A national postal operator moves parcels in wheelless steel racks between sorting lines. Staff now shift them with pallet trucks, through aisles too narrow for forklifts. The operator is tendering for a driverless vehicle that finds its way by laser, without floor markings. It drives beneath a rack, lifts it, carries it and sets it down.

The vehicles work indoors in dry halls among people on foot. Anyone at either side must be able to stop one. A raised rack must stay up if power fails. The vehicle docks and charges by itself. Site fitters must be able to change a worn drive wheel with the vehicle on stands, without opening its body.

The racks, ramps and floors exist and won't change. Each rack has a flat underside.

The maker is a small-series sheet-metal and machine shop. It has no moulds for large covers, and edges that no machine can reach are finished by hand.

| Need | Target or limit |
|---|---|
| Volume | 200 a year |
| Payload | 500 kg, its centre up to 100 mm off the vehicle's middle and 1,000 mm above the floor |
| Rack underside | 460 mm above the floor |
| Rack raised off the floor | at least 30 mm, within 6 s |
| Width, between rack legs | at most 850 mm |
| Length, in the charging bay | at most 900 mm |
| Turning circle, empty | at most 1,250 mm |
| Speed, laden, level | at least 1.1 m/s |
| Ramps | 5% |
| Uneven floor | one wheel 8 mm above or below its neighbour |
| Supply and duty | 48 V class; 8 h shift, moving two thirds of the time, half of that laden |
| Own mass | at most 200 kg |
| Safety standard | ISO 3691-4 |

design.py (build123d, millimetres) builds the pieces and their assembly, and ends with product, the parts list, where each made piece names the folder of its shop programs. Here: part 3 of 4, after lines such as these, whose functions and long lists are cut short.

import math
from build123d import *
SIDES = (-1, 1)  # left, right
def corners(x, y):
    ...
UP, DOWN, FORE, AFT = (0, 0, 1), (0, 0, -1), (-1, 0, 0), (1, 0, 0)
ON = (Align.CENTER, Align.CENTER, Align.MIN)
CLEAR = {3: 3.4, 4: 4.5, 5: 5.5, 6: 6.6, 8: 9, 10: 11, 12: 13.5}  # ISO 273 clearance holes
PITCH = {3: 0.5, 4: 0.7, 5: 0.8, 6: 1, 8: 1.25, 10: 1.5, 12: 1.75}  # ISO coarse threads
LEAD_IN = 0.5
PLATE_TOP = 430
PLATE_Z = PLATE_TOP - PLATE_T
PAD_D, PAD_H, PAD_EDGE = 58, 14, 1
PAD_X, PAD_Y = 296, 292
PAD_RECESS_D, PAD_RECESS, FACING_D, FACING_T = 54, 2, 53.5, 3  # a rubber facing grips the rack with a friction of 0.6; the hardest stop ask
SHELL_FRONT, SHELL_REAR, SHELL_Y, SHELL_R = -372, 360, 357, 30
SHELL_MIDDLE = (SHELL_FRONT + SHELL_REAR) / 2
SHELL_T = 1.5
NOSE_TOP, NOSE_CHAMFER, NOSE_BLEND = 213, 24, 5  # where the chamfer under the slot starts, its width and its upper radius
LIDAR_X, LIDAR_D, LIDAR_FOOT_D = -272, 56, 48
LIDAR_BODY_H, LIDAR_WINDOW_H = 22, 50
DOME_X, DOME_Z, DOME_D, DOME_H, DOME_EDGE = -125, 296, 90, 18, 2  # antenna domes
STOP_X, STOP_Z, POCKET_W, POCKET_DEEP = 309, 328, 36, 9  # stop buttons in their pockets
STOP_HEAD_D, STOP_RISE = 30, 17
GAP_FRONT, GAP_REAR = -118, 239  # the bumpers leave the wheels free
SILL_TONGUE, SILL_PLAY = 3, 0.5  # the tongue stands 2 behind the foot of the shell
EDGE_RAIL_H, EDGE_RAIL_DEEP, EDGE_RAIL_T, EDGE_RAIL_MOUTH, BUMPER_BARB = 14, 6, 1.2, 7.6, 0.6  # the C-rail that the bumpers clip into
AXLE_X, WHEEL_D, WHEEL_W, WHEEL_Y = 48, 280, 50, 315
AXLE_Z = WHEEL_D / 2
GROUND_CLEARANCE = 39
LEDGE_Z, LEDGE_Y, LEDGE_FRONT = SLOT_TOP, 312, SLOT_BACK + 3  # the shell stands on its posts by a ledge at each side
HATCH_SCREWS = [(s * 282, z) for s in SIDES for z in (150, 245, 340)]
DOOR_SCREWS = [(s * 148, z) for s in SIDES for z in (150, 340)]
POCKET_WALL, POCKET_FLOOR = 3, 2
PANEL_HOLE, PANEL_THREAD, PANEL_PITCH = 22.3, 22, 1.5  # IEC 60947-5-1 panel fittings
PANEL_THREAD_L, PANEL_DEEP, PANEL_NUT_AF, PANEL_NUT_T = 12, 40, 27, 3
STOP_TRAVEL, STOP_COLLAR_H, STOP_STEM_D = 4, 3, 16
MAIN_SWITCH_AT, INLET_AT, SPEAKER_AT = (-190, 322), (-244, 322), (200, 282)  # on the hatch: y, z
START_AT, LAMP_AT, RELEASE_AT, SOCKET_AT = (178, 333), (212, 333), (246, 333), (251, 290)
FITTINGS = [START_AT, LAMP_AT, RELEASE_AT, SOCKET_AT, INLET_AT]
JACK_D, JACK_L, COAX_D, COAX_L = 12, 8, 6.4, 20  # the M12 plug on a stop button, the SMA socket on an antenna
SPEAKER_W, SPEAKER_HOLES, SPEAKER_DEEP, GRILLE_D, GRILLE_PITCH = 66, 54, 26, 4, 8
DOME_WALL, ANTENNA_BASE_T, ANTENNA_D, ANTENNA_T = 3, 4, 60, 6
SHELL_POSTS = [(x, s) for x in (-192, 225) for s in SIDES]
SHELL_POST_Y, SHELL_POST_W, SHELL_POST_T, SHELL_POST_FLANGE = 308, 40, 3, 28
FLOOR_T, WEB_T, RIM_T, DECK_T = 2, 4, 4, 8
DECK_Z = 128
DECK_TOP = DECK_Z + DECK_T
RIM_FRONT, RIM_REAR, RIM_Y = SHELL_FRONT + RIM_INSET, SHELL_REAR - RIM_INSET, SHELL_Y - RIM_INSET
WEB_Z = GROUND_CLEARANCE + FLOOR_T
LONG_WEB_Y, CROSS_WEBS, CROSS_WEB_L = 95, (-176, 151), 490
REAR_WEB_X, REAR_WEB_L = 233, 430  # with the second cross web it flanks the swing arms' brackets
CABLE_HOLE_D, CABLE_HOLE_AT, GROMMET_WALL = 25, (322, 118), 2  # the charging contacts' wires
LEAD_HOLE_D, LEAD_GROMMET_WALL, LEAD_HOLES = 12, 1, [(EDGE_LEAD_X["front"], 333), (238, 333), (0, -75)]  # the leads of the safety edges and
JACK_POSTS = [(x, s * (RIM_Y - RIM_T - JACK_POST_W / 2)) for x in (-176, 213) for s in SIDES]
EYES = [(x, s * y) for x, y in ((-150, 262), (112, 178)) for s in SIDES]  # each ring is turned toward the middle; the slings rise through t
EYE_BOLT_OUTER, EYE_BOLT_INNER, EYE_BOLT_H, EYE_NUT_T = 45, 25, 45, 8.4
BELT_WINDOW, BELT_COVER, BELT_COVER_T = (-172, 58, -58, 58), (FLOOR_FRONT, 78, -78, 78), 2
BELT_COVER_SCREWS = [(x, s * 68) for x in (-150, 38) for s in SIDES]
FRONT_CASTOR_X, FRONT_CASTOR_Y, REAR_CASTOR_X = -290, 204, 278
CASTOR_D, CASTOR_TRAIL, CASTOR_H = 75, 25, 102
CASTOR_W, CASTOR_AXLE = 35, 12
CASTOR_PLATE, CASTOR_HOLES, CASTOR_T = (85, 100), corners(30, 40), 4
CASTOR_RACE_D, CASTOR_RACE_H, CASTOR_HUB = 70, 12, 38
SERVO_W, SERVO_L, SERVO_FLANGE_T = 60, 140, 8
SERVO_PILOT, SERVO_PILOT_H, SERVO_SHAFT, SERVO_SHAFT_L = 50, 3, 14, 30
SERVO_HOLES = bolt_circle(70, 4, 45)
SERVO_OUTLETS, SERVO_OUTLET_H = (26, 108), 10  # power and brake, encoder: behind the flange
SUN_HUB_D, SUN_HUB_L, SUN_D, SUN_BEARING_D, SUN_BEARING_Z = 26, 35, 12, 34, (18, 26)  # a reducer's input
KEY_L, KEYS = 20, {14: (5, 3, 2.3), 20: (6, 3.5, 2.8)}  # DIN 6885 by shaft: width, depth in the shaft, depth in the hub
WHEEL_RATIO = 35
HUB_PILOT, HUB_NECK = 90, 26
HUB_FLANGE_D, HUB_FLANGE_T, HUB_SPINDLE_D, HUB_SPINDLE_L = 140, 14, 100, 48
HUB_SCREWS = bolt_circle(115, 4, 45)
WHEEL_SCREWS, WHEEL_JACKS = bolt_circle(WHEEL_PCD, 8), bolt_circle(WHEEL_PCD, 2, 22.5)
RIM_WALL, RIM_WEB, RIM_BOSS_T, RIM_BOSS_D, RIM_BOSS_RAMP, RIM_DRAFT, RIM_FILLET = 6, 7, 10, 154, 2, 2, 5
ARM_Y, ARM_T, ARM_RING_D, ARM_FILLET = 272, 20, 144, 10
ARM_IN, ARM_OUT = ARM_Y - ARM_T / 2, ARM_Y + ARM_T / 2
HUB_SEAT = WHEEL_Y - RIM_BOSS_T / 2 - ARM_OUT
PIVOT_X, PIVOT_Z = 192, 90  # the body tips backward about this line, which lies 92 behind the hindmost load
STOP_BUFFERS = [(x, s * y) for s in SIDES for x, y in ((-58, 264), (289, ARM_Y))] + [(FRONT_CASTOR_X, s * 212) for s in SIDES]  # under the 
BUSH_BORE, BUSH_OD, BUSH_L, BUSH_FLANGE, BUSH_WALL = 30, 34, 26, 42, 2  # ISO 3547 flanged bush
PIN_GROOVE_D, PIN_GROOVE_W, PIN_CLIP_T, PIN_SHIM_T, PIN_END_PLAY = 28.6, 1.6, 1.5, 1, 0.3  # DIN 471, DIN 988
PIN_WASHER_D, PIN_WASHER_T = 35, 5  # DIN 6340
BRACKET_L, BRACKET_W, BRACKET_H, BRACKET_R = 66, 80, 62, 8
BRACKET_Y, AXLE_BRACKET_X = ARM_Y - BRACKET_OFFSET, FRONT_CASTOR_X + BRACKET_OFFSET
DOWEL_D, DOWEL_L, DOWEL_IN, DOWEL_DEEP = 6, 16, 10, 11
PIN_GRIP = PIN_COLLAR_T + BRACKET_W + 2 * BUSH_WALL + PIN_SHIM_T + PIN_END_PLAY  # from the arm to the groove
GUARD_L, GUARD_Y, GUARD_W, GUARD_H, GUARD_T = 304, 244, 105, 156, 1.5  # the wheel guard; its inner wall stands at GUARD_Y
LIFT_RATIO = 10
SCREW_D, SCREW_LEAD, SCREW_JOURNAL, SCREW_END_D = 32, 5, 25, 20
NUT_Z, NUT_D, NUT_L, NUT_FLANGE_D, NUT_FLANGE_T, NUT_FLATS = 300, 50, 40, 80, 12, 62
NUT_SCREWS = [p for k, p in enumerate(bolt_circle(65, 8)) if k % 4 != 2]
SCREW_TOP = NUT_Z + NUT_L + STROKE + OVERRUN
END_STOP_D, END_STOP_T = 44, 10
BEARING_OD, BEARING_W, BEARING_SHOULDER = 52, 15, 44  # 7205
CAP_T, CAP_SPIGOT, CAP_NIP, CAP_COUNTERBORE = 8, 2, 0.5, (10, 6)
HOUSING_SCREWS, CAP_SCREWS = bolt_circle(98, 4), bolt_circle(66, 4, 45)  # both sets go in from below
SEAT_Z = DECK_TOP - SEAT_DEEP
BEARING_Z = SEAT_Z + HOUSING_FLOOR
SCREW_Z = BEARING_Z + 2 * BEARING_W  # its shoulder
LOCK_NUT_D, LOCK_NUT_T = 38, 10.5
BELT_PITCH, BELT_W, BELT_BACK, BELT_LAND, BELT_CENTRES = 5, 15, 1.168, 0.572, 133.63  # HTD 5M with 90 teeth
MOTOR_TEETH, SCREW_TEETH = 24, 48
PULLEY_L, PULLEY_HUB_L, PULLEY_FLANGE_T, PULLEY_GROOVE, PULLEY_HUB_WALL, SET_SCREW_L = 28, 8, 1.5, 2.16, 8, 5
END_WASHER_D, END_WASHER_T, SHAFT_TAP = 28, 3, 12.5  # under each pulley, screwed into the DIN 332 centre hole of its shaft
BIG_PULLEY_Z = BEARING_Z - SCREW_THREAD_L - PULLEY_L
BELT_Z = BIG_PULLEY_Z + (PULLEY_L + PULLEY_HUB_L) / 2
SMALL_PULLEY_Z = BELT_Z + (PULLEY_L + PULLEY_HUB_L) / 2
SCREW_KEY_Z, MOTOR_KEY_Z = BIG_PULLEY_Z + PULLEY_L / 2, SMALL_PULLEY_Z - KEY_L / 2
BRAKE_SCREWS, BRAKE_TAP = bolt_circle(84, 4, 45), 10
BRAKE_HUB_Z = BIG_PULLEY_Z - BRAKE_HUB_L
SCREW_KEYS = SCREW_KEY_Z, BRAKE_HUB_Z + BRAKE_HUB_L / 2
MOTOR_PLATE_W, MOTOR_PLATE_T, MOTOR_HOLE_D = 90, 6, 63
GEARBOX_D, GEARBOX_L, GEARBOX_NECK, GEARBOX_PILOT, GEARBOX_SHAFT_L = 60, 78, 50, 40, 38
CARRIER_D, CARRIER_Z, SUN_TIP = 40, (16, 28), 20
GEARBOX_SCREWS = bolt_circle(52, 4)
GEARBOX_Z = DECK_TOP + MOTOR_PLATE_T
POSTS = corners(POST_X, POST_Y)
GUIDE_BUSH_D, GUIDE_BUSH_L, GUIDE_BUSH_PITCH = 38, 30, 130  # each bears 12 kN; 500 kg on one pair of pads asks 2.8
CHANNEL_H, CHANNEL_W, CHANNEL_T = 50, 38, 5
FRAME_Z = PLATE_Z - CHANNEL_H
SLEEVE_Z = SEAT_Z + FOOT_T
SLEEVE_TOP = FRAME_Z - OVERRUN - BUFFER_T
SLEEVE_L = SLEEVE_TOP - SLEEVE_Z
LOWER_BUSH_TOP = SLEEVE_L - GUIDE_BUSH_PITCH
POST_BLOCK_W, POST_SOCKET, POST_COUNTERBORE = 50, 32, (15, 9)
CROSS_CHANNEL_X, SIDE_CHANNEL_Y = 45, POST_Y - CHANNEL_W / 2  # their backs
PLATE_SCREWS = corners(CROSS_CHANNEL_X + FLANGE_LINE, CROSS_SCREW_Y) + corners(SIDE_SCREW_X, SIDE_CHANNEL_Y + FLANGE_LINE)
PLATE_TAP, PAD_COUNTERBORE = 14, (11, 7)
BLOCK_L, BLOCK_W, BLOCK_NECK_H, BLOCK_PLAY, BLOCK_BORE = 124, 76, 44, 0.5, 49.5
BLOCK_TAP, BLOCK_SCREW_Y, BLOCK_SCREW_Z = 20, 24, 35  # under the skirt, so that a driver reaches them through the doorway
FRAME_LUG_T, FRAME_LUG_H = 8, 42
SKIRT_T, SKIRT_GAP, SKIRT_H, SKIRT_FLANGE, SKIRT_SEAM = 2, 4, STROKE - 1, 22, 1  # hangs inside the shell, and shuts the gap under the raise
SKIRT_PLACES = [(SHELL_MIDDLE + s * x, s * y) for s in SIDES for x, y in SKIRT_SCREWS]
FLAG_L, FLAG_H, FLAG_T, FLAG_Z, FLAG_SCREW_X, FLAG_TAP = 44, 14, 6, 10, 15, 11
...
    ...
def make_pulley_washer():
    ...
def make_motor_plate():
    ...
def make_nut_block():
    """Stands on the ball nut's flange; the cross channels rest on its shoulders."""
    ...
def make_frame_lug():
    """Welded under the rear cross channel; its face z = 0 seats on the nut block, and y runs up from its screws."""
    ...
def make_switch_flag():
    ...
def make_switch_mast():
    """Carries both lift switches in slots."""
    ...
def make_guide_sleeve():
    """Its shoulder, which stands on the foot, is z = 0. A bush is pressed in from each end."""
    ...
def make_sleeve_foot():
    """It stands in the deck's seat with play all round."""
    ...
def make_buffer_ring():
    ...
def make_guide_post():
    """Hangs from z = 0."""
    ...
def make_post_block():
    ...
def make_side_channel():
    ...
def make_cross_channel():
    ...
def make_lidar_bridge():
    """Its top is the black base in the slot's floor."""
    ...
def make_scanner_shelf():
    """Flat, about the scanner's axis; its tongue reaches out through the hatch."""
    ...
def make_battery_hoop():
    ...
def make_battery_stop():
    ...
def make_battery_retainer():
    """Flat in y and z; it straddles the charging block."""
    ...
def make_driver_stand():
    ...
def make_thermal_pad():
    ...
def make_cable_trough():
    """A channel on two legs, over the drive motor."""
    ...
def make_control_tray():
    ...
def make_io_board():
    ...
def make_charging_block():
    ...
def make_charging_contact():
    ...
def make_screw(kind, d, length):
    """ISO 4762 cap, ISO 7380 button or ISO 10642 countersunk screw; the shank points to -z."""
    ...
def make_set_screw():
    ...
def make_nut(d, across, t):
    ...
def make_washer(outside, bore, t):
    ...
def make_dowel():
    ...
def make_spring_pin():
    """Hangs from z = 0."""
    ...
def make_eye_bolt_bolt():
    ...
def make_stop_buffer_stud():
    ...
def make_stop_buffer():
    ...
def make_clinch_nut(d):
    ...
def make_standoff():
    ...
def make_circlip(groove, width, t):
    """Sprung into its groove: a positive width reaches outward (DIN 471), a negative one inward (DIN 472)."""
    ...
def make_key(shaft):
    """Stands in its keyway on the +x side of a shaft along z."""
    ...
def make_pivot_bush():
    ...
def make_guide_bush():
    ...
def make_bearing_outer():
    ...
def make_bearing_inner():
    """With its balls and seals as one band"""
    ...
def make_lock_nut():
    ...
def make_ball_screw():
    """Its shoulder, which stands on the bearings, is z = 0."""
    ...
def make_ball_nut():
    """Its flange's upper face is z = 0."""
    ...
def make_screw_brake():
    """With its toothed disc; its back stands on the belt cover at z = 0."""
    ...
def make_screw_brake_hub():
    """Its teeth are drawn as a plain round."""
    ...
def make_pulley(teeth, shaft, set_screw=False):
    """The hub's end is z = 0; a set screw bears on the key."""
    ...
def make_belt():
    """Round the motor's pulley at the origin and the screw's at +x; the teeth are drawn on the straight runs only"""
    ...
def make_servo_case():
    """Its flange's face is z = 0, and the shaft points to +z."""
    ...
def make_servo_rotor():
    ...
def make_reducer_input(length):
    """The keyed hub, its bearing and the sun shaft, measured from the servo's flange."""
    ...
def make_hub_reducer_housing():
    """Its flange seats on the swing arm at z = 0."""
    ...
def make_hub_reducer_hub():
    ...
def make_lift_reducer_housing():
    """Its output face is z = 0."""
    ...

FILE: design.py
def make_lift_reducer_output():
    with BuildPart() as shaft:
        add(rod(SERVO_SHAFT, -GEARBOX_SHAFT_L, CARRIER_Z[0]))
        add(rod(CARRIER_D, *CARRIER_Z))
        add(rod(SUN_D + 0.6, SUN_TIP - 0.5, CARRIER_Z[1]), mode=Mode.SUBTRACT)  # the planets stand round the sun
        add(Pos(0, 0, MOTOR_KEY_Z - GEARBOX_Z) * make_key(SERVO_SHAFT), mode=Mode.SUBTRACT)
        add(rod(5, -GEARBOX_SHAFT_L, SHAFT_TAP - GEARBOX_SHAFT_L), mode=Mode.SUBTRACT)
    return shaft.part


def make_castor_plate():
    """Its top is z = 0."""
    crown = -CASTOR_RACE_H - 2 * CASTOR_T
    with BuildPart() as plate:
        with BuildSketch():
            RectangleRounded(*CASTOR_PLATE, 8)
            add(discs(CLEAR[8], CASTOR_HOLES), mode=Mode.SUBTRACT)
        extrude(amount=-CASTOR_T)
        add(rod(CASTOR_RACE_D - 6, -CASTOR_T - CASTOR_RACE_H / 2, -CASTOR_T))  # upper ball race
        add(rod(16, crown - 0.1, 0) + rod(24, crown - 3, crown - 0.1))  # king pin
    return plate.part


def make_castor_fork():
    d, trail, high = CASTOR_D, CASTOR_TRAIL, CASTOR_H
    top, axle = -CASTOR_T - CASTOR_RACE_H, d / 2 - high
    with BuildPart() as fork:
        with BuildSketch(Plane.XZ):
            add(polygon([(-CASTOR_RACE_D / 2, top), (CASTOR_RACE_D / 2 + 8, top), (trail + 15, axle - 14), (trail - 12, axle - 14), (-CASTOR_RACE_D / 2, top - 12)], {2: 10, 3: 10}))
        extrude(amount=CASTOR_HUB / 2 + CASTOR_T, both=True)
        with BuildSketch(Plane.YZ):
            add(patch(-CASTOR_HUB / 2, CASTOR_HUB / 2, -high, top - CASTOR_T, 3))
        extrude(amount=d, both=True, mode=Mode.SUBTRACT)
        add(rod(CASTOR_RACE_D, top, top + CASTOR_RACE_H / 2 - 0.05))  # lower ball race
        with Locations(facing((trail, 0, axle), (0, 1, 0))):
            Cylinder(CASTOR_AXLE / 2, CASTOR_HUB + 2 * CASTOR_T + 10)
        add(rod(16.1, top - CASTOR_T, 0), mode=Mode.SUBTRACT)
    return fork.part


def make_castor_wheel():
    with BuildPart() as wheel:
        Cylinder(CASTOR_D / 2, CASTOR_W)
        fillet(wheel.edges().filter_by(GeomType.CIRCLE), 4)
        for s in SIDES:
            add(rod(CASTOR_D - 26, s * CASTOR_W / 2, s * CASTOR_W / 6), mode=Mode.SUBTRACT)
        Cylinder(18, CASTOR_HUB - 0.4)
        Hole(CASTOR_AXLE / 2 + 0.03)
    return wheel.part


def make_lidar_body():
    with BuildPart() as body:
        Cone(LIDAR_FOOT_D / 2, LIDAR_D / 2 - 1, LIDAR_BODY_H, align=ON)
        add(rod(4, 0, 9, LIDAR_SCREWS), mode=Mode.SUBTRACT)  # tapped M4
        add(rod(12, -8, 0))  # M12 socket
    return body.part


def make_lidar_window():
    with BuildPart() as window:
        Cylinder(LIDAR_D / 2, LIDAR_WINDOW_H, align=ON)
        fillet(window.edges().sort_by(Axis.Z)[-1], 6)
    return window.part


def make_scanner_body():
    with BuildPart() as body:
        with BuildSketch():
            RectangleRounded(SCANNER_W, SCANNER_W, 4)
        extrude(amount=SCANNER_H)
        add(rod(4, 0, SCANNER_TAP, SCANNER_SCREWS), mode=Mode.SUBTRACT)  # tapped M4
        with Locations(facing((SCANNER_JACK[0], 4 - SCANNER_W / 2, SCANNER_JACK[1]), (0, -1, 0))):
            Cylinder(JACK_D / 2, JACK_L + 4, align=ON)  # M12 socket
    return body.part


def make_scanner_window():
    with BuildPart() as window:
        Cylinder(SCANNER_WINDOW_D / 2, SCANNER_WINDOW_H, align=ON)
        fillet(window.edges().sort_by(Axis.Z)[-1], 4)
    return window.part


def make_panel_fitting(head_d, head_h, bore=0):
    """A button, lamp or socket for a 22.3 hole; its collar seats on the panel at z = 0."""
    with BuildPart() as fitting:
        Cylinder(head_d / 2, head_h, align=ON)
        fillet(fitting.edges().sort_by(Axis.Z)[-1], head_h / 3)
        add(rod(PANEL_THREAD, -PANEL_THREAD_L, 0))
        add(rod(PANEL_THREAD - 2, -PANEL_DEEP, 0))  # contacts and terminals
        if bore:
            add(rod(bore, -8, head_h), mode=Mode.SUBTRACT)
    return fitting.part


def make_stop_button():
    with BuildPart() as button:
        add(make_panel_fitting(STOP_HEAD_D - 2, STOP_COLLAR_H, STOP_STEM_D + 0.1))
        add(rod(JACK_D, -PANEL_DEEP - JACK_L, -PANEL_DEEP))
    return button.part


def make_release_switch():
    """With its key drawn out."""
    with BuildPart() as switch:
        add(make_panel_fitting(28, 9))
        with Locations((0, 0, 9)):
            Box(2, 9, 16, mode=Mode.SUBTRACT)
    return switch.part


def make_stop_head():
    low = STOP_COLLAR_H + STOP_TRAVEL
    with BuildPart() as head:
        add(turned([(0, STOP_TRAVEL - 7), (STOP_STEM_D / 2, STOP_TRAVEL - 7), (STOP_STEM_D / 2, low), (STOP_HEAD_D / 2, low), (STOP_HEAD_D / 2, STOP_RISE - 1), (0, STOP_RISE)], {3: 2, 4: 5}))
    return head.part


def make_main_switch():
    """Its body seats behind the panel at z = 0."""
    with BuildPart() as switch:
        with BuildSketch():
            RectangleRounded(48, 48, 5)
        extrude(amount=-PANEL_DEEP)
        Cylinder(PANEL_THREAD / 2, 7, align=ON)
        Box(18, 7, 14, align=ON)  # the key
    return switch.part


def make_speaker():
    with BuildPart() as speaker:
        with BuildSketch():
            RectangleRounded(SPEAKER_W, SPEAKER_W, 6)
            add(discs(4, corners(SPEAKER_HOLES / 2, SPEAKER_HOLES / 2)), mode=Mode.SUBTRACT)
        extrude(amount=-6)
        add(turned([(0, -6), (29, -6), (16, -16), (16, -SPEAKER_DEEP), (0, -SPEAKER_DEEP)]))
        add(turned([(0, 0), (28, 0), (8, -10), (0, -10)]), mode=Mode.SUBTRACT)  # the cone
    return speaker.part


def make_antenna():
    with BuildPart() as antenna:
        Cylinder(ANTENNA_D / 2, ANTENNA_T, align=ON)
        add(rod(COAX_D, -ANTENNA_BASE_T - COAX_L, 0))
    return antenna.part


def make_lift_switch():
    """Its sensing face is z = 0."""
    with BuildPart() as switch:
        Cylinder(SENSOR_D / 2, SENSOR_L, align=ON)
        chamfer(switch.edges().filter_by(GeomType.CIRCLE), 0.8)
    return switch.part


def make_battery():
    with BuildPart() as battery:
        with BuildSketch():
            RectangleRounded(BATTERY_L, BATTERY_W, 6)
        extrude(amount=BATTERY_H)
        chamfer(battery.faces().sort_by(Axis.Z)[-1].edges(), 3)
        deep, wide, high = PLUG_BAY
        with Locations((BATTERY_L / 2, *BATTERY_PLUG)):
            Box(2 * deep, wide, high, mode=Mode.SUBTRACT)
        add(facing((BATTERY_L / 2 - deep, *BATTERY_PLUG), AFT, (0, 1, 0)) * plug_nose(0.05), mode=Mode.SUBTRACT)  # keyed socket
        for grip in (Pos(0, 0, BATTERY_H), facing((BATTERY_L / 2, GRIP_Y, BATTERY_H - GRIP_W), AFT, (0, 1, 0))):
            with Locations(grip):
                Box(GRIP_L, GRIP_W, 2 * GRIP_DEEP, mode=Mode.SUBTRACT)
            with Locations(grip * facing((0, 0, -GRIP_BAR / 2 - 1), AFT)):
                Cylinder(GRIP_BAR / 2, GRIP_L)
    return battery.part


def make_contact_lug():
    """A tube lug for 6 mm2; the wire leaves along x."""
    with BuildPart() as lug:
        with BuildSketch():
            Circle(LUG_W / 2)
            add(patch(0, LUG_REACH - 6, -LUG_W / 3, LUG_W / 3))
            Circle(6.4 / 2, mode=Mode.SUBTRACT)
        extrude(amount=LUG_T)
        with BuildSketch(Plane.YZ.offset(LUG_REACH)):
            add(discs(LUG_TUBE, [(0, LUG_TUBE / 2 + 0.05)]))
        extrude(amount=-8)
    return lug.part


def make_grommet(hole, wall):
    with BuildPart() as grommet:
        add(rod(hole + 2 * wall, -wall, DECK_T + wall))
        add(rod(2 * hole, 0, DECK_T) - rod(hole, 0, DECK_T), mode=Mode.SUBTRACT)
        Hole(hole / 2 - wall)
    return grommet.part


def make_cable_tie():
    """Drawn shut round a trough."""
    with BuildPart() as tie:
        with BuildSketch(Plane.YZ):
            add(patch(-TROUGH_W / 2 - TIE_T, TROUGH_W / 2 + TIE_T, -TIE_T, TROUGH_H + TROUGH_T / 2 + TIE_T, TIE_T))
            add(patch(-TROUGH_W / 2, TROUGH_W / 2, 0, TROUGH_H + TROUGH_T / 2), mode=Mode.SUBTRACT)
        extrude(amount=TIE_W / 2, both=True)
        with Locations((0, 0, TROUGH_H + TROUGH_T / 2)):
            Box(6.2, 6.4, 4.6, align=ON)  # its head
    return tie.part


def make_rail():
    """Along y; cut to length and drilled."""
    half = [(RAIL_BACK / 2, 0), (RAIL_BACK / 2, RAIL_H - RAIL_T), (RAIL_W / 2, RAIL_H - RAIL_T), (RAIL_W / 2, RAIL_H), (RAIL_BACK / 2 - RAIL_T, RAIL_H), (RAIL_BACK / 2 - RAIL_T, RAIL_T)]
    with BuildPart() as rail:
        with BuildSketch(Plane.XZ):
            add(polygon(half + [(-x, z) for x, z in half[::-1]]))
        extrude(amount=RAIL_L / 2, both=True)
        add(rod(CLEAR[5], 0, RAIL_T, [(0, k * RAIL_SCREW_PITCH / 2) for k in SIDES]), mode=Mode.SUBTRACT)
    return rail.part


def make_rail_unit(length, wide, high):
    """A switchgear case with a terminal shoulder at each end; it snaps on the rail, whose top is z = 0."""
    lip = RAIL_W / 2 + 0.05
    half = [(lip, 0), (lip, -RAIL_T), (lip - 0.7, -RAIL_T), (lip, -3.5), (lip + 1.5, -3.5), (lip + 1.5, 0), (length / 2, 0), (length / 2, high - TERMINAL_STEP), (TERMINAL_X - 9, high - TERMINAL_STEP), (TERMINAL_X - 9, high)]
    with BuildPart() as unit:
        with BuildSketch(Plane.XZ):
            add(polygon(half + [(-x, z) for x, z in half[::-1]]))
        extrude(amount=wide / 2, both=True)
    return unit.part


def plug_nose(play):
    """Hangs from z = 0; a cut corner keys it, and a barb on each side latches it."""
    long, wide, deep = PLUG_NOSE
    x, y = long / 2 + play, wide / 2 + play
    with BuildPart(mode=Mode.PRIVATE) as nose:
        extrude(polygon([(-x, -y), (x, -y), (x, y - PLUG_KEY), (x - PLUG_KEY, y), (-x, y)]), amount=deep, dir=DOWN)
        extrude(Plane.YZ * polygon([(-y, -deep), (y, -deep), (y + PLUG_BARB, 3 - deep), (-y - PLUG_BARB, 3 - deep)]), amount=wide / 4 + play, both=True)
    return nose.part


def make_hatch_socket():
    with BuildPart() as socket:
        add(make_rail_unit(*SOCKET))
        add(Pos(0, 0, SOCKET[2]) * plug_nose(0.05), mode=Mode.SUBTRACT)
    return socket.part


def make_plug():
    with BuildPart() as plug:
        with BuildSketch():
            RectangleRounded(*PLUG[:2], 3)
        extrude(amount=PLUG[2])
        add(plug_nose(0))
    return plug.part


def make_braking_resistor():
    wide, long, high = RESISTOR
    with BuildPart() as resistor:
        with BuildSketch():
            Rectangle(wide, long + 2 * RESISTOR_EAR)
            add(discs(CLEAR[4], [(0, y - RESISTOR_AT[1]) for _, y in RESISTOR_SCREWS]), mode=Mode.SUBTRACT)
        extrude(amount=RESISTOR_EAR_T)
        extrude(Plane.XZ * polygon([(-wide / 2, 0), (wide / 2, 0), (wide / 2 - 4, high), (4 - wide / 2, high)]), amount=long / 2, both=True)
    return resistor.part


def make_cable_duct():
    """Along y; the cables are pressed in past its lips."""
    with BuildPart() as duct:
        with BuildSketch(Plane.XZ):
            add(patch(-DUCT_W / 2, DUCT_W / 2, 0, DUCT_H))
            add(patch(DUCT_T - DUCT_W / 2, DUCT_W / 2 - DUCT_T, DUCT_T, DUCT_H - DUCT_T), mode=Mode.SUBTRACT)
            add(patch(-DUCT_MOUTH / 2, DUCT_MOUTH / 2, DUCT_T, DUCT_H), mode=Mode.SUBTRACT)
        extrude(amount=DUCT_L / 2, both=True)
    return duct.part


def make_servo_driver():
    """Its cooling plate lies on z = 0; the plugs point to +y."""
    with BuildPart() as driver:
        with BuildSketch():
            Rectangle(DRIVER_L, DRIVER_H)
            add(discs(CLEAR[4], [(k * DRIVER_SCREW_X, 0) for k in SIDES]), mode=Mode.SUBTRACT)
        extrude(amount=DRIVER_EAR)
        Box(2 * DRIVER_SCREW_X - 10, DRIVER_H, DRIVER_T, align=ON)
        with Locations(*[(x, DRIVER_H / 2, DRIVER_T / 2) for x in DRIVER_PLUGS.values()]):
            Box(17, 2 * DRIVER_PLUG_H, 12)
    return driver.part


def make_controller():
    long, wide, high = CONTROLLER
    with BuildPart() as case:
        with BuildSketch():
            Rectangle(long - 20, wide + 2 * CONTROLLER_EAR)
            add(discs(CLEAR[4], [(x - CONTROLLER_AT[0], y - CONTROLLER_AT[1]) for x, y in CONTROLLER_SCREWS]), mode=Mode.SUBTRACT)
        extrude(amount=DRIVER_EAR)
        Box(long, wide, high, align=ON)
        with Locations((0, 0, high)), GridLocations(0, 8, 1, 14):  # cooling fins
            Box(long, 4, 12, mode=Mode.SUBTRACT)
        with Locations(*[(long / 2, y, CONTROLLER_PORT_Z) for y in CONTROLLER_PORTS.values()]):
            Box(6, 10, 10)
    return case.part


# Places that several copies share; in each list the left one comes first

LEFT, RIGHT = (0, -1, 0), (0, 1, 0)
FLIP = Rot(180, 0, 0)
ON_DECK = Pos(0, 0, DECK_TOP)
DRIVE_UNITS = [facing((AXLE_X, s * ARM_OUT, AXLE_Z), (0, s, 0), (-s, 0, 0)) for s in SIDES]
LIFT_UNIT = Pos(-BELT_CENTRES, 0, GEARBOX_Z)
SERVOS = [unit * Pos(0, 0, -HUB_NECK) for unit in DRIVE_UNITS] + [LIFT_UNIT * Pos(0, 0, GEARBOX_L) * FLIP * Rot(0, 0, 90)]
PINS = [facing((PIVOT_X, s * ARM_IN, PIVOT_Z), (0, -s, 0)) for s in SIDES] + [facing((FRONT_CASTOR_X + ARM_T / 2, 0, PIVOT_Z), AFT)]
BRACKETS = [Pos(PIVOT_X, s * BRACKET_Y, DECK_Z) for s in SIDES] + [Pos(AXLE_BRACKET_X, 0, DECK_Z) * Rot(0, 0, 90)]
FRONT_CASTORS = [Pos(FRONT_CASTOR_X, s * FRONT_CASTOR_Y, CASTOR_H) for s in SIDES]
FRONT_SEATS = [at * Rot(0, 0, 90 * s) for at, s in zip(FRONT_CASTORS, SIDES)]
REAR_CASTORS = [Pos(REAR_CASTOR_X, s * ARM_Y, CASTOR_H) for s in SIDES]
CASTOR_WHEEL = facing((CASTOR_TRAIL, 0, CASTOR_D / 2 - CASTOR_H), RIGHT)
SCANNER = Pos(*SCANNER_AT, SCANNER_Z)
BATTERY_SOCKET = facing((RIM_REAR - PLUG_BAY[0], BATTERY_PLUG[0], DECK_TOP + BATTERY_PLUG[1]), AFT, RIGHT)
SMALL_PULLEY, BIG_PULLEY = Pos(-BELT_CENTRES, 0, SMALL_PULLEY_Z) * FLIP, Pos(0, 0, BIG_PULLEY_Z)
PULLEY_ENDS = [Pos(0, 0, BRAKE_HUB_Z) * FLIP, SMALL_PULLEY * Pos(0, 0, PULLEY_L)]
FRAME_LUG = facing((BLOCK_L / 2, 0, NUT_Z + BLOCK_SCREW_Z), AFT, RIGHT)
FLAG = facing((0, BLOCK_W / 2, NUT_Z + FLAG_Z), RIGHT, FORE)
POCKETS = [facing((STOP_X, s * (SHELL_Y - POCKET_DEEP), STOP_Z), (0, s, 0), AFT) for s in SIDES]
DOMES = [facing((DOME_X, s * SHELL_Y, DOME_Z), (0, s, 0)) for s in SIDES]
HATCH, RETAINER = facing((SHELL_REAR, 0, 0), AFT, RIGHT), facing((RIM_REAR, 0, 0), AFT, RIGHT)
CHARGER = RETAINER * Pos(0, CHARGE_Z)
STUDS = [facing((RIM_REAR, s * CONTACT_Y, CHARGE_Z), FORE, RIGHT) for s in SIDES]
STAND_PLACES = [Pos(x, y, DECK_TOP) * Rot(0, 0, 90 - 90 * s) for x, y, s in STANDS]
DRIVERS = [stand * facing((0, -STAND_T / 2 - DRIVER_PAD_T, DRIVER_Z), LEFT, AFT) for stand in STAND_PLACES]
RAIL_TOP = DECK_TOP + RAIL_H


def set_screw_place(shaft):
    wide, deep, _ = KEYS[shaft]
    return facing((shaft / 2 - deep + wide + SET_SCREW_L, 0, PULLEY_HUB_L / 2), AFT)


def copies(name, count, group=0):
    """The names of count copies: the first so many, or a later group of as many."""
    return [f"{name}-{group * count + k + 1}" for k in range(count)]


def put(names, way=None, travel=60):
    step = {"put": [names] if isinstance(names, str) else names}
    return {**step, "from": list(way), "travel": travel} if way else step


def made(name, material, finish, **more):
    return {name: {"folder": name.lower().replace(" ", "_").replace("/", ""), "material": material, "finish": finish, **more}}


def bought(name, what, finish=None, grams=None, **more):
    return {name: {"bought": what, **({"finish": finish} if finish else {}), **({"grams": grams} if grams else {}), **more}}


def thread(d, z0, z1, places=((0, 0),), pitch=None, male=False):
    return [{"male": male, "d": d, "pitch": pitch or PITCH[d], "from": [x, y, z0], "to": [x, y, z1]} for x, y in places]


def terminal(unit, y, x):
    """On the shoulder of a unit on a rail, x from the rail's middle."""
    return RAIL_X + x, y, RAIL_TOP + unit[2] - TERMINAL_STEP


def driver_plug(driver, plug, aside=0):
    return tuple((DRIVERS[driver] * Pos(DRIVER_PLUGS[plug] + aside, DRIVER_H / 2 + DRIVER_PLUG_H, DRIVER_T / 2)).position)


def servo_outlet(servo, outlet):
    return tuple((SERVOS[servo] * Pos(0, SERVO_W / 2 + SERVO_OUTLET_H, -SERVO_OUTLETS[outlet])).position)


def controller_port(port):
    return CONTROLLER_AT[0] + CONTROLLER[0] / 2 + 3, CONTROLLER_AT[1] + CONTROLLER_PORTS[port], DECK_TOP + TRAY_T + CONTROLLER_PORT_Z


def board_plug(name):
    return BOARD_AT[0] + BOARD_PLUGS[name][0], BOARD_AT[1] + BOARD_PLUGS[name][1], BOARD_Z + BOARD_T


def cable(d, colour, start, moves, end, end_body="frame"):
    """Each of the moves sets one or more coordinates, and a bare letter takes the end's. The corners are bent at over three diameters."""
    points = [Vector(start)]
    for move in moves.split():
        at = dict(zip("xyz", points[-1]))
        at |= {word[0]: float(word[1:] or end["xyz".index(word[0])]) for word in move.split(",")}
        points.append(Vector(*at.values()))
    ways = [(b - a).normalized() for a, b in zip(points, points[1:])]
    marks = [("frame", points[0], ways[0])]
    for corner, before, after in zip(points[1:], ways, ways[1:]):
        reach = 3.2 * d * math.tan(math.radians(before.get_angle(after)) / 2)
        marks += [("frame", corner - before * reach, before), ("frame", corner + after * reach, after)]
    marks.append((end_body, points[-1], ways[-1]))
    return {"d": d, "finish": f"{colour} plastic", "through": [[body, [round(v, 1) for v in at], [round(v, 2) for v in way]] for body, at, way in marks]}


if __name__ == "__main__":
    cap = {size: make_screw("cap", *size) for size in ((4, 12), (5, 12), (5, 16), (5, 20), (5, 40), (6, 16), (8, 12), (8, 16), (8, 25), (8, 70), (10, 30), (12, 25))}
    button = {size: make_screw("button", *size) for size in ((3, 6), (4, 8), (4, 10), (4, 12), (5, 8), (5, 10))}
    panel_nut = make_nut(PANEL_THREAD, PANEL_NUT_AF, PANEL_NUT_T)
    assembly = Compound(children=[
        Pos(0, 0, DECK_Z) * make_chassis_deck(),  # Chassis deck-1
        Pos(0, 0, GROUND_CLEARANCE) * make_chassis_floor(),  # Chassis floor-1
        make_chassis_rim(),  # Chassis rim-1
        *[facing((0, s * LONG_WEB_Y, WEB_Z), LEFT, AFT) * make_long_web() for s in SIDES],  # Long web
        *[facing((x, 0, WEB_Z), AFT, RIGHT) * make_cross_web() for x in CROSS_WEBS],  # Cross web
        facing((REAR_WEB_X, 0, WEB_Z), AFT, RIGHT) * make_rear_web(),  # Rear web-1
        *[facing((RIM_FRONT + RIM_T, s * LONG_WEB_Y, WEB_Z), LEFT, AFT) * make_nose_web() for s in SIDES],  # Nose web
        *[Pos(x, y, GROUND_CLEARANCE) * make_jack_post() for x, y in JACK_POSTS],  # Jack post
        *[facing((x, y, DECK_TOP), UP, (x, y, 0)) * make_eye_bolt_bolt() for x, y in EYES],  # Eye bolt
        *[Pos(x, y, DECK_Z) * FLIP * make_nut(10, 16, EYE_NUT_T) for x, y in EYES],  # Eye nut
        *[Pos(x, y, WEB_Z) * make_clinch_nut(5) for x, y in BELT_COVER_SCREWS],  # Floor nut
        Pos(0, 0, GROUND_CLEARANCE - BELT_COVER_T) * make_belt_cover(),  # Belt cover-1
        *[Pos(x, y, GROUND_CLEARANCE - BELT_COVER_T) * FLIP * button[5, 8] for x, y in BELT_COVER_SCREWS],  # Belt cover screw
        Pos(0, 0, GROUND_CLEARANCE) * make_screw_brake(),  # Screw brake-1
        *[Pos(x, y, GROUND_CLEARANCE - BELT_COVER_T) * FLIP * button[5, 8] for x, y in BRAKE_SCREWS],  # Brake screw
        make_front_sill(),  # Front sill-1
        make_rear_sill(),  # Rear sill-1
        *[Pos((GAP_FRONT + GAP_REAR) / 2, s * RIM_Y, 0) * Rot(0, 0, 90 - 90 * s) * make_side_sill() for s in SIDES],  # Side sill
        *[facing(at, way) * Pos(0, 0, SILL_TONGUE) * make_screw("sunk", 3, 8) for at, way in SILL_TAPS],  # Sill screw
        make_front_edge_rail(),  # Front edge rail-1
        make_rear_edge_rail(),  # Rear edge rail-1
        *[facing(at, way) * Pos(0, 0, EDGE_RAIL_T) * button[3, 6] for at, way in EDGE_TAPS],  # Edge rail screw
        make_front_bumper(),  # Front bumper-1
        make_rear_bumper(),  # Rear bumper-1
        *[at * make_castor_plate() for at in FRONT_SEATS],  # Front castor plate
        *[at * make_castor_fork() for at in FRONT_CASTORS],  # Front castor fork
        *[at * CASTOR_WHEEL * make_castor_wheel() for at in FRONT_CASTORS],  # Front castor wheel
        *[at * make_castor_plate() for at in REAR_CASTORS],  # Rear castor plate
        *[at * make_castor_fork() for at in REAR_CASTORS],  # Rear castor fork
        *[at * CASTOR_WHEEL * make_castor_wheel() for at in REAR_CASTORS],  # Rear castor wheel
        *[at * Pos(x, y, -CASTOR_T) * FLIP * cap[8, 12] for at in FRONT_SEATS + REAR_CASTORS for x, y in CASTOR_HOLES],  # Castor screw

        *[at * make_pivot_bracket() for at in BRACKETS],  # Pivot bracket
        *[Pos(x, y, DECK_Z - DOWEL_IN) * make_dowel() for x, y in DOWEL_PLACES],  # Bracket dowel
        *[Pos(x, y, DECK_Z - BRACKET_H) * FLIP * cap[8, 70] for x, y in BRACKET_PLACES],  # Bracket screw
        *[at * facing((0, k * BRACKET_W / 2, PIVOT_Z - DECK_Z), (0, k, 0)) * make_pivot_bush() for at in BRACKETS for k in SIDES],  # Pivot bush
        *[pin * make_pivot_pin() for pin in PINS],  # Pivot pin
        *[pin * Pos(0, 0, -ARM_T - PIN_WASHER_T) * make_washer(PIN_WASHER_D, 13, PIN_WASHER_T) for pin in PINS],  # Pin washer
        *[pin * Pos(0, 0, -ARM_T - PIN_WASHER_T) * FLIP * cap[12, 25] for pin in PINS],  # Pin screw

        *[pin * Pos(0, 0, PIN_GRIP - PIN_SHIM_T) * make_washer(BUSH_FLANGE, BUSH_BORE + 0.1, PIN_SHIM_T) for pin in PINS],  # Pin shim
        *[pin * Pos(0, 0, PIN_GRIP + 0.05) * make_circlip(PIN_GROOVE_D, 3.5, PIN_CLIP_T) for pin in PINS],  # Pin circlip
        *[Pos(x, y, DECK_Z) * make_stop_buffer_stud() for x, y in STOP_BUFFERS],  # Arm buffer stud
        *[Pos(x, y, DECK_Z) * make_stop_buffer() for x, y in STOP_BUFFERS],  # Arm buffer
        *[facing((AXLE_X, s * ARM_Y + ARM_T / 2, AXLE_Z), LEFT, AFT) * make_swing_arm() for s in SIDES],  # Swing arm
        facing((FRONT_CASTOR_X - ARM_T / 2, 0, PIVOT_Z), AFT, RIGHT) * make_front_axle(),  # Front axle-1
        *[at * make_castor_seat() for at in REAR_CASTORS + FRONT_SEATS],  # Castor seat
        *[unit * make_hub_reducer_housing() for unit in DRIVE_UNITS],  # Hub reducer housing
        *[unit * make_hub_reducer_hub() for unit in DRIVE_UNITS],  # Hub reducer output
        *[servo * make_reducer_input(HUB_NECK + HUB_SPINDLE_L) for servo in SERVOS[:2]],  # Hub reducer input
        *[unit * Pos(x, y, -ARM_T) * FLIP * cap[10, 30] for unit in DRIVE_UNITS for x, y in HUB_SCREWS],  # Hub reducer screw
        *[unit * Pos(0, 0, WHEEL_Y - ARM_OUT) * make_wheel_rim() for unit in DRIVE_UNITS],  # Wheel rim
        *[unit * Pos(0, 0, WHEEL_Y - ARM_OUT) * make_tyre() for unit in DRIVE_UNITS],  # Tyre
        *[unit * Pos(x, y, HUB_SEAT + RIM_BOSS_T) * cap[5, 20] for unit in DRIVE_UNITS for x, y in WHEEL_SCREWS],  # Wheel screw
        *[servo * make_servo_case() for servo in SERVOS],  # Servo motor
        *[servo * make_servo_rotor() for servo in SERVOS],  # Servo rotor
        *[servo * Pos(x, y, -SERVO_FLANGE_T) * FLIP * cap[5, 16] for servo in SERVOS for x, y in SERVO_HOLES],  # Servo screw
        *[Pos(AXLE_X, s * GUARD_Y, DECK_TOP) * Rot(0, 0, 90 - 90 * s) * make_wheel_guard() for s in SIDES],  # Wheel guard
        *[Pos(x, y, DECK_TOP + GUARD_T) * button[5, 8] for x, y in GUARD_SCREWS],  # Guard screw

        Pos(0, 0, SEAT_Z) * make_bearing_housing(),  # Bearing housing-1
        *[Pos(x, y, DECK_Z) * FLIP * cap[8, 16] for x, y in HOUSING_SCREWS],  # Housing screw
        *[Pos(0, 0, BEARING_Z + k * BEARING_W) * make_bearing_outer() for k in range(2)],  # Bearing outer ring
        *[Pos(0, 0, BEARING_Z + k * BEARING_W) * make_bearing_inner() for k in range(2)],  # Bearing inner ring
        Pos(0, 0, SCREW_Z) * make_bearing_cap(),  # Bearing cap-1
        *[Pos(x, y, SEAT_Z + CAP_COUNTERBORE[1]) * FLIP * cap[5, 40] for x, y in CAP_SCREWS],  # Bearing cap screw
        Pos(0, 0, BEARING_Z - LOCK_NUT_T) * make_lock_nut(),  # Lock nut-1
        Pos(0, 0, SCREW_Z) * make_ball_screw(),  # Ball screw-1
        Pos(0, 0, NUT_Z) * make_ball_nut(),  # Ball nut-1
        Pos(0, 0, SCREW_TOP) * make_end_stop(),  # End stop-1
        Pos(0, 0, SCREW_TOP + END_STOP_T) * make_screw("sunk", 8, 20),  # End stop screw-1
        BIG_PULLEY * make_pulley(SCREW_TEETH, SCREW_END_D),  # Screw pulley-1
        *[Pos(0, 0, z) * make_key(SCREW_END_D) for z in SCREW_KEYS],  # Screw key
        Pos(0, 0, BRAKE_HUB_Z) * make_screw_brake_hub(),  # Screw brake hub-1
        SMALL_PULLEY * make_pulley(MOTOR_TEETH, SERVO_SHAFT, True),  # Motor pulley-1
        Pos(-BELT_CENTRES, 0, MOTOR_KEY_Z) * make_key(SERVO_SHAFT),  # Motor key-1
        SMALL_PULLEY * set_screw_place(SERVO_SHAFT) * make_set_screw(),  # Pulley set screw-1
        *[end * make_pulley_washer() for end in PULLEY_ENDS],  # Pulley washer
        *[end * Pos(0, 0, END_WASHER_T) * cap[5, 12] for end in PULLEY_ENDS],  # Pulley screw
        Pos(-BELT_CENTRES, 0, BELT_Z) * make_belt(),  # Timing belt-1
        Pos(-BELT_CENTRES, 0, DECK_TOP) * make_motor_plate(),  # Motor plate-1
        *[Pos(x, y, DECK_Z - WASHER_T) * make_washer(12, 6.4, WASHER_T) for x, y in MOTOR_PLATE_PLACES],  # Motor plate washer
        *[Pos(x, y, DECK_Z - WASHER_T) * FLIP * cap[6, 16] for x, y in MOTOR_PLATE_PLACES],  # Motor plate screw
        LIFT_UNIT * make_lift_reducer_housing(),  # Lift reducer housing-1
        LIFT_UNIT * make_lift_reducer_output(),  # Lift reducer output-1
        SERVOS[2] * make_reducer_input(GEARBOX_L - SUN_TIP),  # Lift reducer input-1
        *[LIFT_UNIT * Pos(x, y, -MOTOR_PLATE_T) * FLIP * cap[5, 16] for x, y in GEARBOX_SCREWS],  # Lift reducer screw
        Pos(0, 0, NUT_Z) * make_nut_block(),  # Nut block-1
        *[Pos(x, y, NUT_Z - NUT_FLANGE_T) * FLIP * cap[8, 25] for x, y in NUT_SCREWS],  # Ball nut screw
        FLAG * make_switch_flag(),  # Switch flag-1
        *[FLAG * Pos(s * FLAG_SCREW_X, 0, FLAG_T) * button[4, 12] for s in SIDES],  # Flag screw
        ON_DECK * make_switch_mast(),  # Switch mast-1
        *[Pos(x, y, DECK_TOP + MAST_T) * button[5, 10] for x, y in MAST_SCREWS],  # Mast screw
        *[facing((0, SENSOR_Y, z), RIGHT) * make_lift_switch() for z in SENSOR_Z],  # Lift switch
        *[facing((0, MAST_Y + k * MAST_T / 2, z), (0, k, 0)) * make_nut(SENSOR_D, 17, 4) for k in SIDES for z in SENSOR_Z],  # Lift switch nut
        *[Pos(x, y, SEAT_Z) * make_sleeve_foot() for x, y in POSTS],  # Sleeve foot
        *[Pos(x, y, SLEEVE_Z) * make_washer(12, 6.4, WASHER_T) for x, y in FOOT_PLACES],  # Foot washer
        *[Pos(x, y, SLEEVE_Z + WASHER_T) * cap[6, 16] for x, y in FOOT_PLACES],  # Foot screw
        *[Pos(x, y, SLEEVE_Z) * make_spring_pin() for x, y in FOOT_PIN_PLACES],  # Foot pin
        *[Pos(x, y, SLEEVE_Z) * make_guide_sleeve() for x, y in POSTS],  # Guide sleeve
        *[Pos(x, y, SLEEVE_Z + z) * make_guide_bush() for x, y in POSTS for z in (LOWER_BUSH_TOP - GUIDE_BUSH_L, SLEEVE_L - LEAD_IN - GUIDE_BUSH_L)],  # Guide bush
        *[Pos(x, y, SLEEVE_TOP) * make_buffer_ring() for x, y in POSTS],  # Buffer ring
        *[Pos(x, y, FRAME_Z + POST_SOCKET) * make_guide_post() for x, y in POSTS],  # Guide post
        *[Pos(x, y, FRAME_Z) * make_post_block() for x, y in POSTS],  # Post block
        *[Pos(x, y, PLATE_Z - POST_COUNTERBORE[1]) * cap[8, 25] for x, y in POSTS],  # Post screw
        *[Pos(0, s * SIDE_CHANNEL_Y, FRAME_Z) * Rot(0, 0, 90 - 90 * s) * make_side_channel() for s in SIDES],  # Side channel
        *[Pos(s * CROSS_CHANNEL_X, 0, FRAME_Z) * Rot(0, 0, -90 * s) * make_cross_channel() for s in SIDES],  # Cross channel
        FRAME_LUG * make_frame_lug(),  # Frame lug-1
        *[FRAME_LUG * Pos(s * BLOCK_SCREW_Y, 0, FRAME_LUG_T) * cap[8, 25] for s in SIDES],  # Block screw
        Pos(0, 0, PLATE_Z) * make_top_plate(),  # Top plate-1
        *[Pos(x, y, PLATE_Z - CHANNEL_T) * FLIP * cap[6, 16] for x, y in PLATE_SCREWS],  # Top plate screw
        *[Pos(x, y, PLATE_TOP) * make_pad() for x, y in corners(PAD_X, PAD_Y)],  # Pad
        *[Pos(x, y, PLATE_TOP + PAD_H - FACING_T) * make_pad_facing() for x, y in corners(PAD_X, PAD_Y)],  # Pad facing
        *[Pos(x, y, PLATE_Z + PAD_COUNTERBORE[1]) * FLIP * cap[6, 16] for x, y in corners(PAD_X, PAD_Y)],  # Pad screw
        *[Pos(SHELL_MIDDLE, 0, PLATE_Z) * Rot(0, 0, 90 - 90 * s) * make_table_skirt() for s in SIDES],  # Table skirt
        *[Pos(x, y, PLATE_Z - SKIRT_T) * FLIP * button[4, 10] for x, y in SKIRT_PLACES],  # Skirt screw

        Pos(BATTERY_X, 0, DECK_TOP) * make_battery(),  # Battery-1
        BATTERY_SOCKET * make_plug(),  # Battery plug-1
        ON_DECK * make_battery_hoop(),  # Battery hoop-1
        *[Pos(x, y, DECK_TOP + HOOP_T) * button[5, 8] for x, y in HOOP_SCREWS],  # Hoop screw
        Pos(HOOP_X, 0, HOOP_TOP) * make_cable_duct(),  # Cable duct-1
        Pos(BATTERY_STOP_X, 0, DECK_TOP) * Rot(0, 0, 90) * make_battery_stop(),  # Battery stop-1
        *[Pos(x, y, DECK_TOP + BATTERY_STOP_T) * button[5, 8] for x, y in BATTERY_STOP_SCREWS],  # Battery stop screw
        RETAINER * make_battery_retainer(),  # Battery retainer-1
        *[RETAINER * Pos(y, z, RETAINER_T) * button[4, 8] for y, z in RETAINER_SCREWS],  # Retainer screw
        CHARGER * make_charging_block(),  # Charging block-1
        *[CHARGER * Pos(s * CHARGE_SCREW_Y, 0, CHARGE_T - CHARGE_COUNTERBORE[1]) * cap[4, 12] for s in SIDES],  # Charging block screw
        *[CHARGER * Pos(s * CONTACT_Y, 0, CHARGE_T - CONTACT_SINK) * make_charging_contact() for s in SIDES],  # Charging contact
        *[stud * Pos(0, 0, z) * make_nut(6, 10, CONTACT_NUT_T) for z in (0, CONTACT_NUT_T, 2 * CONTACT_NUT_T + LUG_T) for stud in STUDS],  # Contact nut
        *[stud * Pos(0, 0, 2 * CONTACT_NUT_T) * make_contact_lug() for stud in STUDS],  # Contact lug
        *[Pos(RAIL_X, s * RAIL_Y, DECK_TOP) * Rot(0, 0, 90 - 90 * s) * make_rail() for s in SIDES],  # DIN rail
        *[Pos(x, y, DECK_TOP + RAIL_T) * button[5, 8] for x, y in RAIL_SCREWS],  # Rail screw
        Pos(RAIL_X, FUSE_Y, RAIL_TOP) * make_rail_unit(*FUSE),  # Main fuse-1
        Pos(RAIL_X, CONVERTER_FUSE_Y, RAIL_TOP) * make_rail_unit(*BRANCH_FUSE),  # Converter fuse-1
        *[Pos(RAIL_X, y, RAIL_TOP) * make_rail_unit(*BRANCH_FUSE) for y in DRIVER_FUSE_Y],  # Driver fuse
        *[Pos(RAIL_X, y, RAIL_TOP) * make_rail_unit(*CONTACTOR) for y in (*DRIVE_CONTACTOR_Y, CHARGE_CONTACTOR_Y)],  # Contactor
        Pos(RAIL_X, CONVERTER_Y, RAIL_TOP) * make_rail_unit(*CONVERTER),  # Converter-1
        Pos(RAIL_X, SAFETY_RELAY_Y, RAIL_TOP) * make_rail_unit(*SAFETY_RELAY),  # Safety relay-1
        Pos(RAIL_X, PRECHARGE_Y, RAIL_TOP) * make_rail_unit(*PRECHARGE),  # Precharge resistor-1
        Pos(RAIL_X, POWER_SOCKET_Y, RAIL_TOP) * make_hatch_socket(),  # Power socket-1
        Pos(RAIL_X, POWER_SOCKET_Y, RAIL_TOP + SOCKET[2]) * make_plug(),  # Power plug-1
        Pos(RAIL_X, SIGNAL_SOCKET_Y, RAIL_TOP) * make_hatch_socket(),  # Signal socket-1
        Pos(RAIL_X, SIGNAL_SOCKET_Y, RAIL_TOP + SOCKET[2]) * make_plug(),  # Signal plug-1
        Pos(*RESISTOR_AT, DECK_TOP) * make_braking_resistor(),  # Braking resistor-1
        *[Pos(x, y, DECK_TOP + RESISTOR_EAR_T) * button[4, 10] for x, y in RESISTOR_SCREWS],  # Resistor screw
        *[stand * make_driver_stand() for stand in STAND_PLACES],  # Driver stand
        *[Pos(x, y, DECK_TOP + STAND_T) * button[5, 8] for x, y in STAND_SCREWS],  # Stand screw
        *[driver * Pos(k * DRIVER_SCREW_X, 0, -DRIVER_PAD_T - STAND_T) * FLIP * make_clinch_nut(4) for driver in DRIVERS for k in SIDES],  # Driver nut
        *[driver * Pos(0, 0, -DRIVER_PAD_T) * make_thermal_pad() for driver in DRIVERS],  # Thermal pad
        *[driver * make_servo_driver() for driver in DRIVERS],  # Servo driver
        *[driver * Pos(k * DRIVER_SCREW_X, 0, DRIVER_EAR) * button[4, 10] for driver in DRIVERS for k in SIDES],  # Driver screw
        *[Pos(0, s * TROUGH_Y, DECK_TOP) * make_cable_trough() for s in SIDES],  # Cable trough
        *[Pos(x, y, DECK_TOP + TROUGH_T) * button[5, 8] for x, y in TROUGH_SCREWS],  # Trough screw
        *[Pos(x, s * TROUGH_Y, TROUGH_Z - TROUGH_T) * make_cable_tie() for s in SIDES for x in TIE_X],  # Cable tie
        Pos(*CABLE_HOLE_AT, DECK_Z) * make_grommet(CABLE_HOLE_D, GROMMET_WALL),  # Grommet-1
        *[Pos(x, y, DECK_Z) * make_grommet(LEAD_HOLE_D, LEAD_GROMMET_WALL) for x, y in LEAD_HOLES],  # Lead grommet
        ON_DECK * make_control_tray(),  # Control tray-1
        *[Pos(x, y, DECK_TOP + TRAY_T) * button[5, 8] for x, y in TRAY_SCREWS],  # Tray screw
        Pos(*CONTROLLER_AT, DECK_TOP + TRAY_T) * make_controller(),  # Controller-1
        *[Pos(x, y, DECK_TOP + TRAY_T + DRIVER_EAR) * button[4, 12] for x, y in CONTROLLER_SCREWS],  # Controller screw
        *[Pos(*BOARD_AT, DECK_TOP) * Pos(x, y) * make_standoff() for x, y in BOARD_SCREWS],  # Standoff
        Pos(*BOARD_AT, BOARD_Z) * make_io_board(),  # IO board-1
        *[Pos(*BOARD_AT, BOARD_Z) * Pos(x, y, BOARD_T) * button[3, 6] for x, y in BOARD_SCREWS],  # Board screw
        ON_DECK * make_lidar_bridge(),  # Lidar bridge-1
        *[Pos(x, y, DECK_TOP + BRIDGE_T) * button[5, 8] for x, y in BRIDGE_SCREWS],  # Bridge screw
        Pos(LIDAR_X, 0, LIDAR_Z) * make_lidar_body(),  # Lidar-1
        Pos(LIDAR_X, 0, LIDAR_Z + LIDAR_BODY_H) * make_lidar_window(),  # Lidar window-1
        *[Pos(LIDAR_X + x, y, LIDAR_Z - BRIDGE_T) * FLIP * button[4, 8] for x, y in LIDAR_SCREWS],  # Lidar screw
        SCANNER * Pos(0, 0, -SHELF_T) * make_scanner_shelf(),  # Scanner shelf-1
        *[Pos(x, y, SCANNER_Z) * button[5, 10] for x, y in SHELF_PLACES],  # Shelf screw
        SCANNER * make_scanner_body(),  # Rear scanner-1
        SCANNER * Pos(0, 0, SCANNER_H) * make_scanner_window(),  # Rear scanner window-1
        *[SCANNER * Pos(x, y, -SHELF_T) * FLIP * button[4, 10] for x, y in SCANNER_SCREWS],  # Scanner screw

        *[Pos(x, s * SHELL_POST_Y, DECK_TOP) * Rot(0, 0, 90 + 90 * s) * make_shell_post() for x, s in SHELL_POSTS],  # Shell post
        *[Pos(x, y, DECK_TOP + SHELL_POST_T) * button[5, 8] for x, y in SHELL_POST_PLACES],  # Shell post screw
        *[Pos(x, y, LEDGE_Z - SHELL_POST_T) * FLIP * make_clinch_nut(5) for x, y in LEDGE_SCREWS],  # Ledge nut
        make_shell_wall(),  # Shell wall-1
        Pos(0, 0, NOSE_TOP) * make_nose_deck(),  # Nose deck-1
        make_slot_liner(),  # Slot liner-1
        *[Pos(0, 0, LEDGE_Z + SHELL_T / 2) * Rot(90 - 90 * s, 0, 0) * make_shell_ledge() for s in SIDES],  # Shell ledge
        *[Pos(x, y, LEDGE_Z + SHELL_T) * button[5, 8] for x, y in LEDGE_SCREWS],  # Ledge screw
        *[pocket * make_stop_pocket() for pocket in POCKETS],  # Stop pocket
        *[pocket * make_stop_button() for pocket in POCKETS],  # Stop button
        *[pocket * make_stop_head() for pocket in POCKETS],  # Stop button head
        *[pocket * Pos(0, 0, -POCKET_FLOOR) * FLIP * panel_nut for pocket in POCKETS],  # Stop button nut
        *[dome * make_antenna_base() for dome in DOMES],  # Antenna base
        *[dome * Pos(0, 0, -SHELL_T) * FLIP * panel_nut for dome in DOMES],  # Antenna nut
        *[dome * Pos(0, 0, ANTENNA_BASE_T) * make_antenna() for dome in DOMES],  # Antenna
        *[dome * make_antenna_dome() for dome in DOMES],  # Antenna dome
        *[HATCH * Pos(y, z, -SHELL_T) * FLIP * make_clinch_nut(5) for y, z in HATCH_SCREWS],  # Clinch nut
        HATCH * make_rear_hatch(),  # Rear hatch-1

        *[HATCH * Pos(y, z, SHELL_T) * button[5, 8] for y, z in HATCH_SCREWS],  # Hatch screw
        *[HATCH * Pos(y, z) * FLIP * make_clinch_nut(5) for y, z in DOOR_SCREWS],  # Door nut
        HATCH * Pos(0, 0, SHELL_T) * make_battery_door(),  # Battery door-1
        *[HATCH * Pos(y, z, 2 * SHELL_T) * button[5, 8] for y, z in DOOR_SCREWS],  # Door screw
        HATCH * Pos(*MAIN_SWITCH_AT) * make_main_switch(),  # Main switch-1
        HATCH * Pos(*MAIN_SWITCH_AT, SHELL_T) * panel_nut,  # Main switch nut-1
        HATCH * Pos(*START_AT, SHELL_T) * make_panel_fitting(28, 6),  # Start button-1
        HATCH * Pos(*LAMP_AT, SHELL_T) * make_panel_fitting(28, 9),  # Status lamp-1
        HATCH * Pos(*SOCKET_AT, SHELL_T) * make_panel_fitting(28, 3, 16),  # Service socket-1
        HATCH * Pos(*RELEASE_AT, SHELL_T) * make_release_switch(),  # Brake release switch-1
        HATCH * Pos(*INLET_AT, SHELL_T) * make_panel_fitting(28, 9, 16),  # Charging socket-1
        *[HATCH * Pos(*at) * FLIP * panel_nut for at in FITTINGS],  # Fitting nut
        HATCH * Pos(*SPEAKER_AT) * make_speaker(),  # Speaker-1
        *[HATCH * Pos(*SPEAKER_AT, SHELL_T) * Pos(y, z) * button[4, 8] for y, z in corners(SPEAKER_HOLES / 2, SPEAKER_HOLES / 2)],  # Speaker screw
    ])

    STEEL, STRUCTURAL, SHEET, FREE_CUTTING, ALUMINIUM = "mild steel S235", "structural steel S355", "steel DC01", "free-cutting steel 11SMnPb30", "aluminium 6061-T6"
    BLUE, BLACK, ZINC, GREY = "#2a78f0 paint", "#2b2b2d paint", "zinc steel", "light grey plastic"
    SERVO = "servo motor 48 V 400 W, 1.27 N m, 3000 rpm, with 2500-line encoder and 24 V spring brake of 1.5 N m"
    HUB_REDUCER = f"planetary hub reducer {WHEEL_RATIO}:1, 120 N m, with wheel bearings and seal"
    LIFT_REDUCER = f"planetary reducer {LIFT_RATIO}:1, 60 mm frame, 40 N m"
    BALL_SCREW, BEARING = "ball screw 32 x 5, DIN 69051 flanged nut, ends machined", "angular contact ball bearing 7205-2RS"
    PULLEY = "timing pulley HTD 5M, {} teeth, 15 wide, bore {} with keyway"
    SCREW_BRAKE = "spring-applied brake 24 V 25 W, 8 N m, with friction plate, toothed hub of bore 20 with keyway, and four M5 threads in its back"
    CASTOR = "low swivel castor 75 mm, polyurethane, 250 kg"
    STOP_BUFFER = "stop buffer 40 x 10, polyurethane 90 Shore A on a steel plate, stud M8 x 8, 6 kN"
    EDGE = "safety edge, EPDM, for a C-rail, in one length with two moulded corners, lead at one end and 8k2 resistor at the other, switches after 3 mm, 24 V 10 mA"
    BRANCH = "two-level terminal for a top-hat rail, with a blade fuse {} A 80 V DC in its plus and a through minus"
    REAR_SCANNER = "safety laser scanner 180 degrees 3 m, 24 V 3 W, two field outputs, inputs that choose the field"
    LIDAR = "safety lidar 270 degrees 25 m, 24 V 3 W, Ethernet, two field outputs, inputs that choose the field"
    STOP = "emergency stop button 22 mm, 2 NC, 24 V 3 A, with M12 plug"
    PANEL_NUT = {"what": "panel nut M22x1.5", "finish": ZINC, "grams": 6, "threads": thread(PANEL_THREAD, 0, PANEL_NUT_T, pitch=PANEL_PITCH)}
    PANEL_FITTING = thread(PANEL_THREAD, 0, -PANEL_THREAD_L, pitch=PANEL_PITCH, male=True)
    SCREWS = {  # these get thread lock
        "ISO4762 M5x12": ["Pulley screw"], "ISO4762 M5x16": ["Servo screw", "Lift reducer screw"], "ISO4762 M5x20": ["Wheel screw"], "ISO4762 M5x40": ["Bearing cap screw"],
        "ISO4762 M6x16": ["Motor plate screw", "Top plate screw", "Pad screw", "Foot screw"], "ISO4762 M8x12": ["Castor screw"], "ISO4762 M8x16": ["Housing screw"],
        "ISO4762 M8x25": ["Ball nut screw", "Post screw", "Block screw"], "ISO4762 M8x70": ["Bracket screw"], "ISO4762 M10x30": ["Hub reducer screw"], "ISO4762 M12x25": ["Pin screw"],
        "ISO7380 M3x6": ["Edge rail screw"], "ISO7380 M4x8": ["Retainer screw"], "ISO7380 M4x10": ["Driver screw", "Skirt screw", "Resistor screw", "Scanner screw"], "ISO7380 M4x12": ["Flag screw", "Controller screw"],
        "ISO7380 M5x8": ["Belt cover screw", "Hoop screw", "Battery stop screw", "Rail screw", "Stand screw", "Trough screw", "Tray screw",
                         "Bridge screw", "Guard screw", "Shell post screw", "Ledge screw", "Hatch screw", "Door screw", "Brake screw"], "ISO7380 M5x10": ["Mast screw", "Shelf screw"],
        "ISO10642 M3x8": ["Sill screw"], "ISO10642 M8x20": ["End stop screw"], "ISO4026 M5x5": ["Pulley set screw"], "ISO4032 M10": ["Eye nut"]}
    DRY_FASTENERS = {
        "ISO4762 M4x12": ["Charging block screw"], "ISO7380 M3x6": ["Board screw"], "ISO7380 M4x8": ["Lidar screw", "Speaker screw"],
        "ISO4032 M6": ["Contact nut"], "ISO7089 M6": ["Motor plate washer", "Foot washer"], "ISO2338 6x16": ["Bracket dowel"],
        "CLINCH M4": ["Driver nut"], "CLINCH M5": ["Clinch nut", "Door nut", "Floor nut", "Ledge nut"], "STANDOFF M3x10": ["Standoff"]}

    pieces = {
        **made("Chassis deck", STEEL, BLACK), **made("Chassis floor", STEEL, BLACK), **made("Chassis rim", STEEL, BLACK), **made("Long web", STEEL, BLACK),
        **made("Cross web", STEEL, BLACK), **made("Rear web", STEEL, BLACK), **made("Nose web", STEEL, BLACK), **made("Jack post", STEEL, BLACK),
        **made("Front axle", STRUCTURAL, ZINC), **made("Scanner shelf", STEEL, BLACK), **made("Pad facing", "rubber NBR", "#3a3a3c rubber"),
        **made("Belt cover", SHEET, BLACK), **made("Wheel guard", "aluminium 5052-H32", "aluminium"),
        **made("Front sill", "aluminium 6063-T6", BLUE), **made("Rear sill", "aluminium 6063-T6", BLUE), **made("Side sill", "aluminium 6063-T6", BLUE),
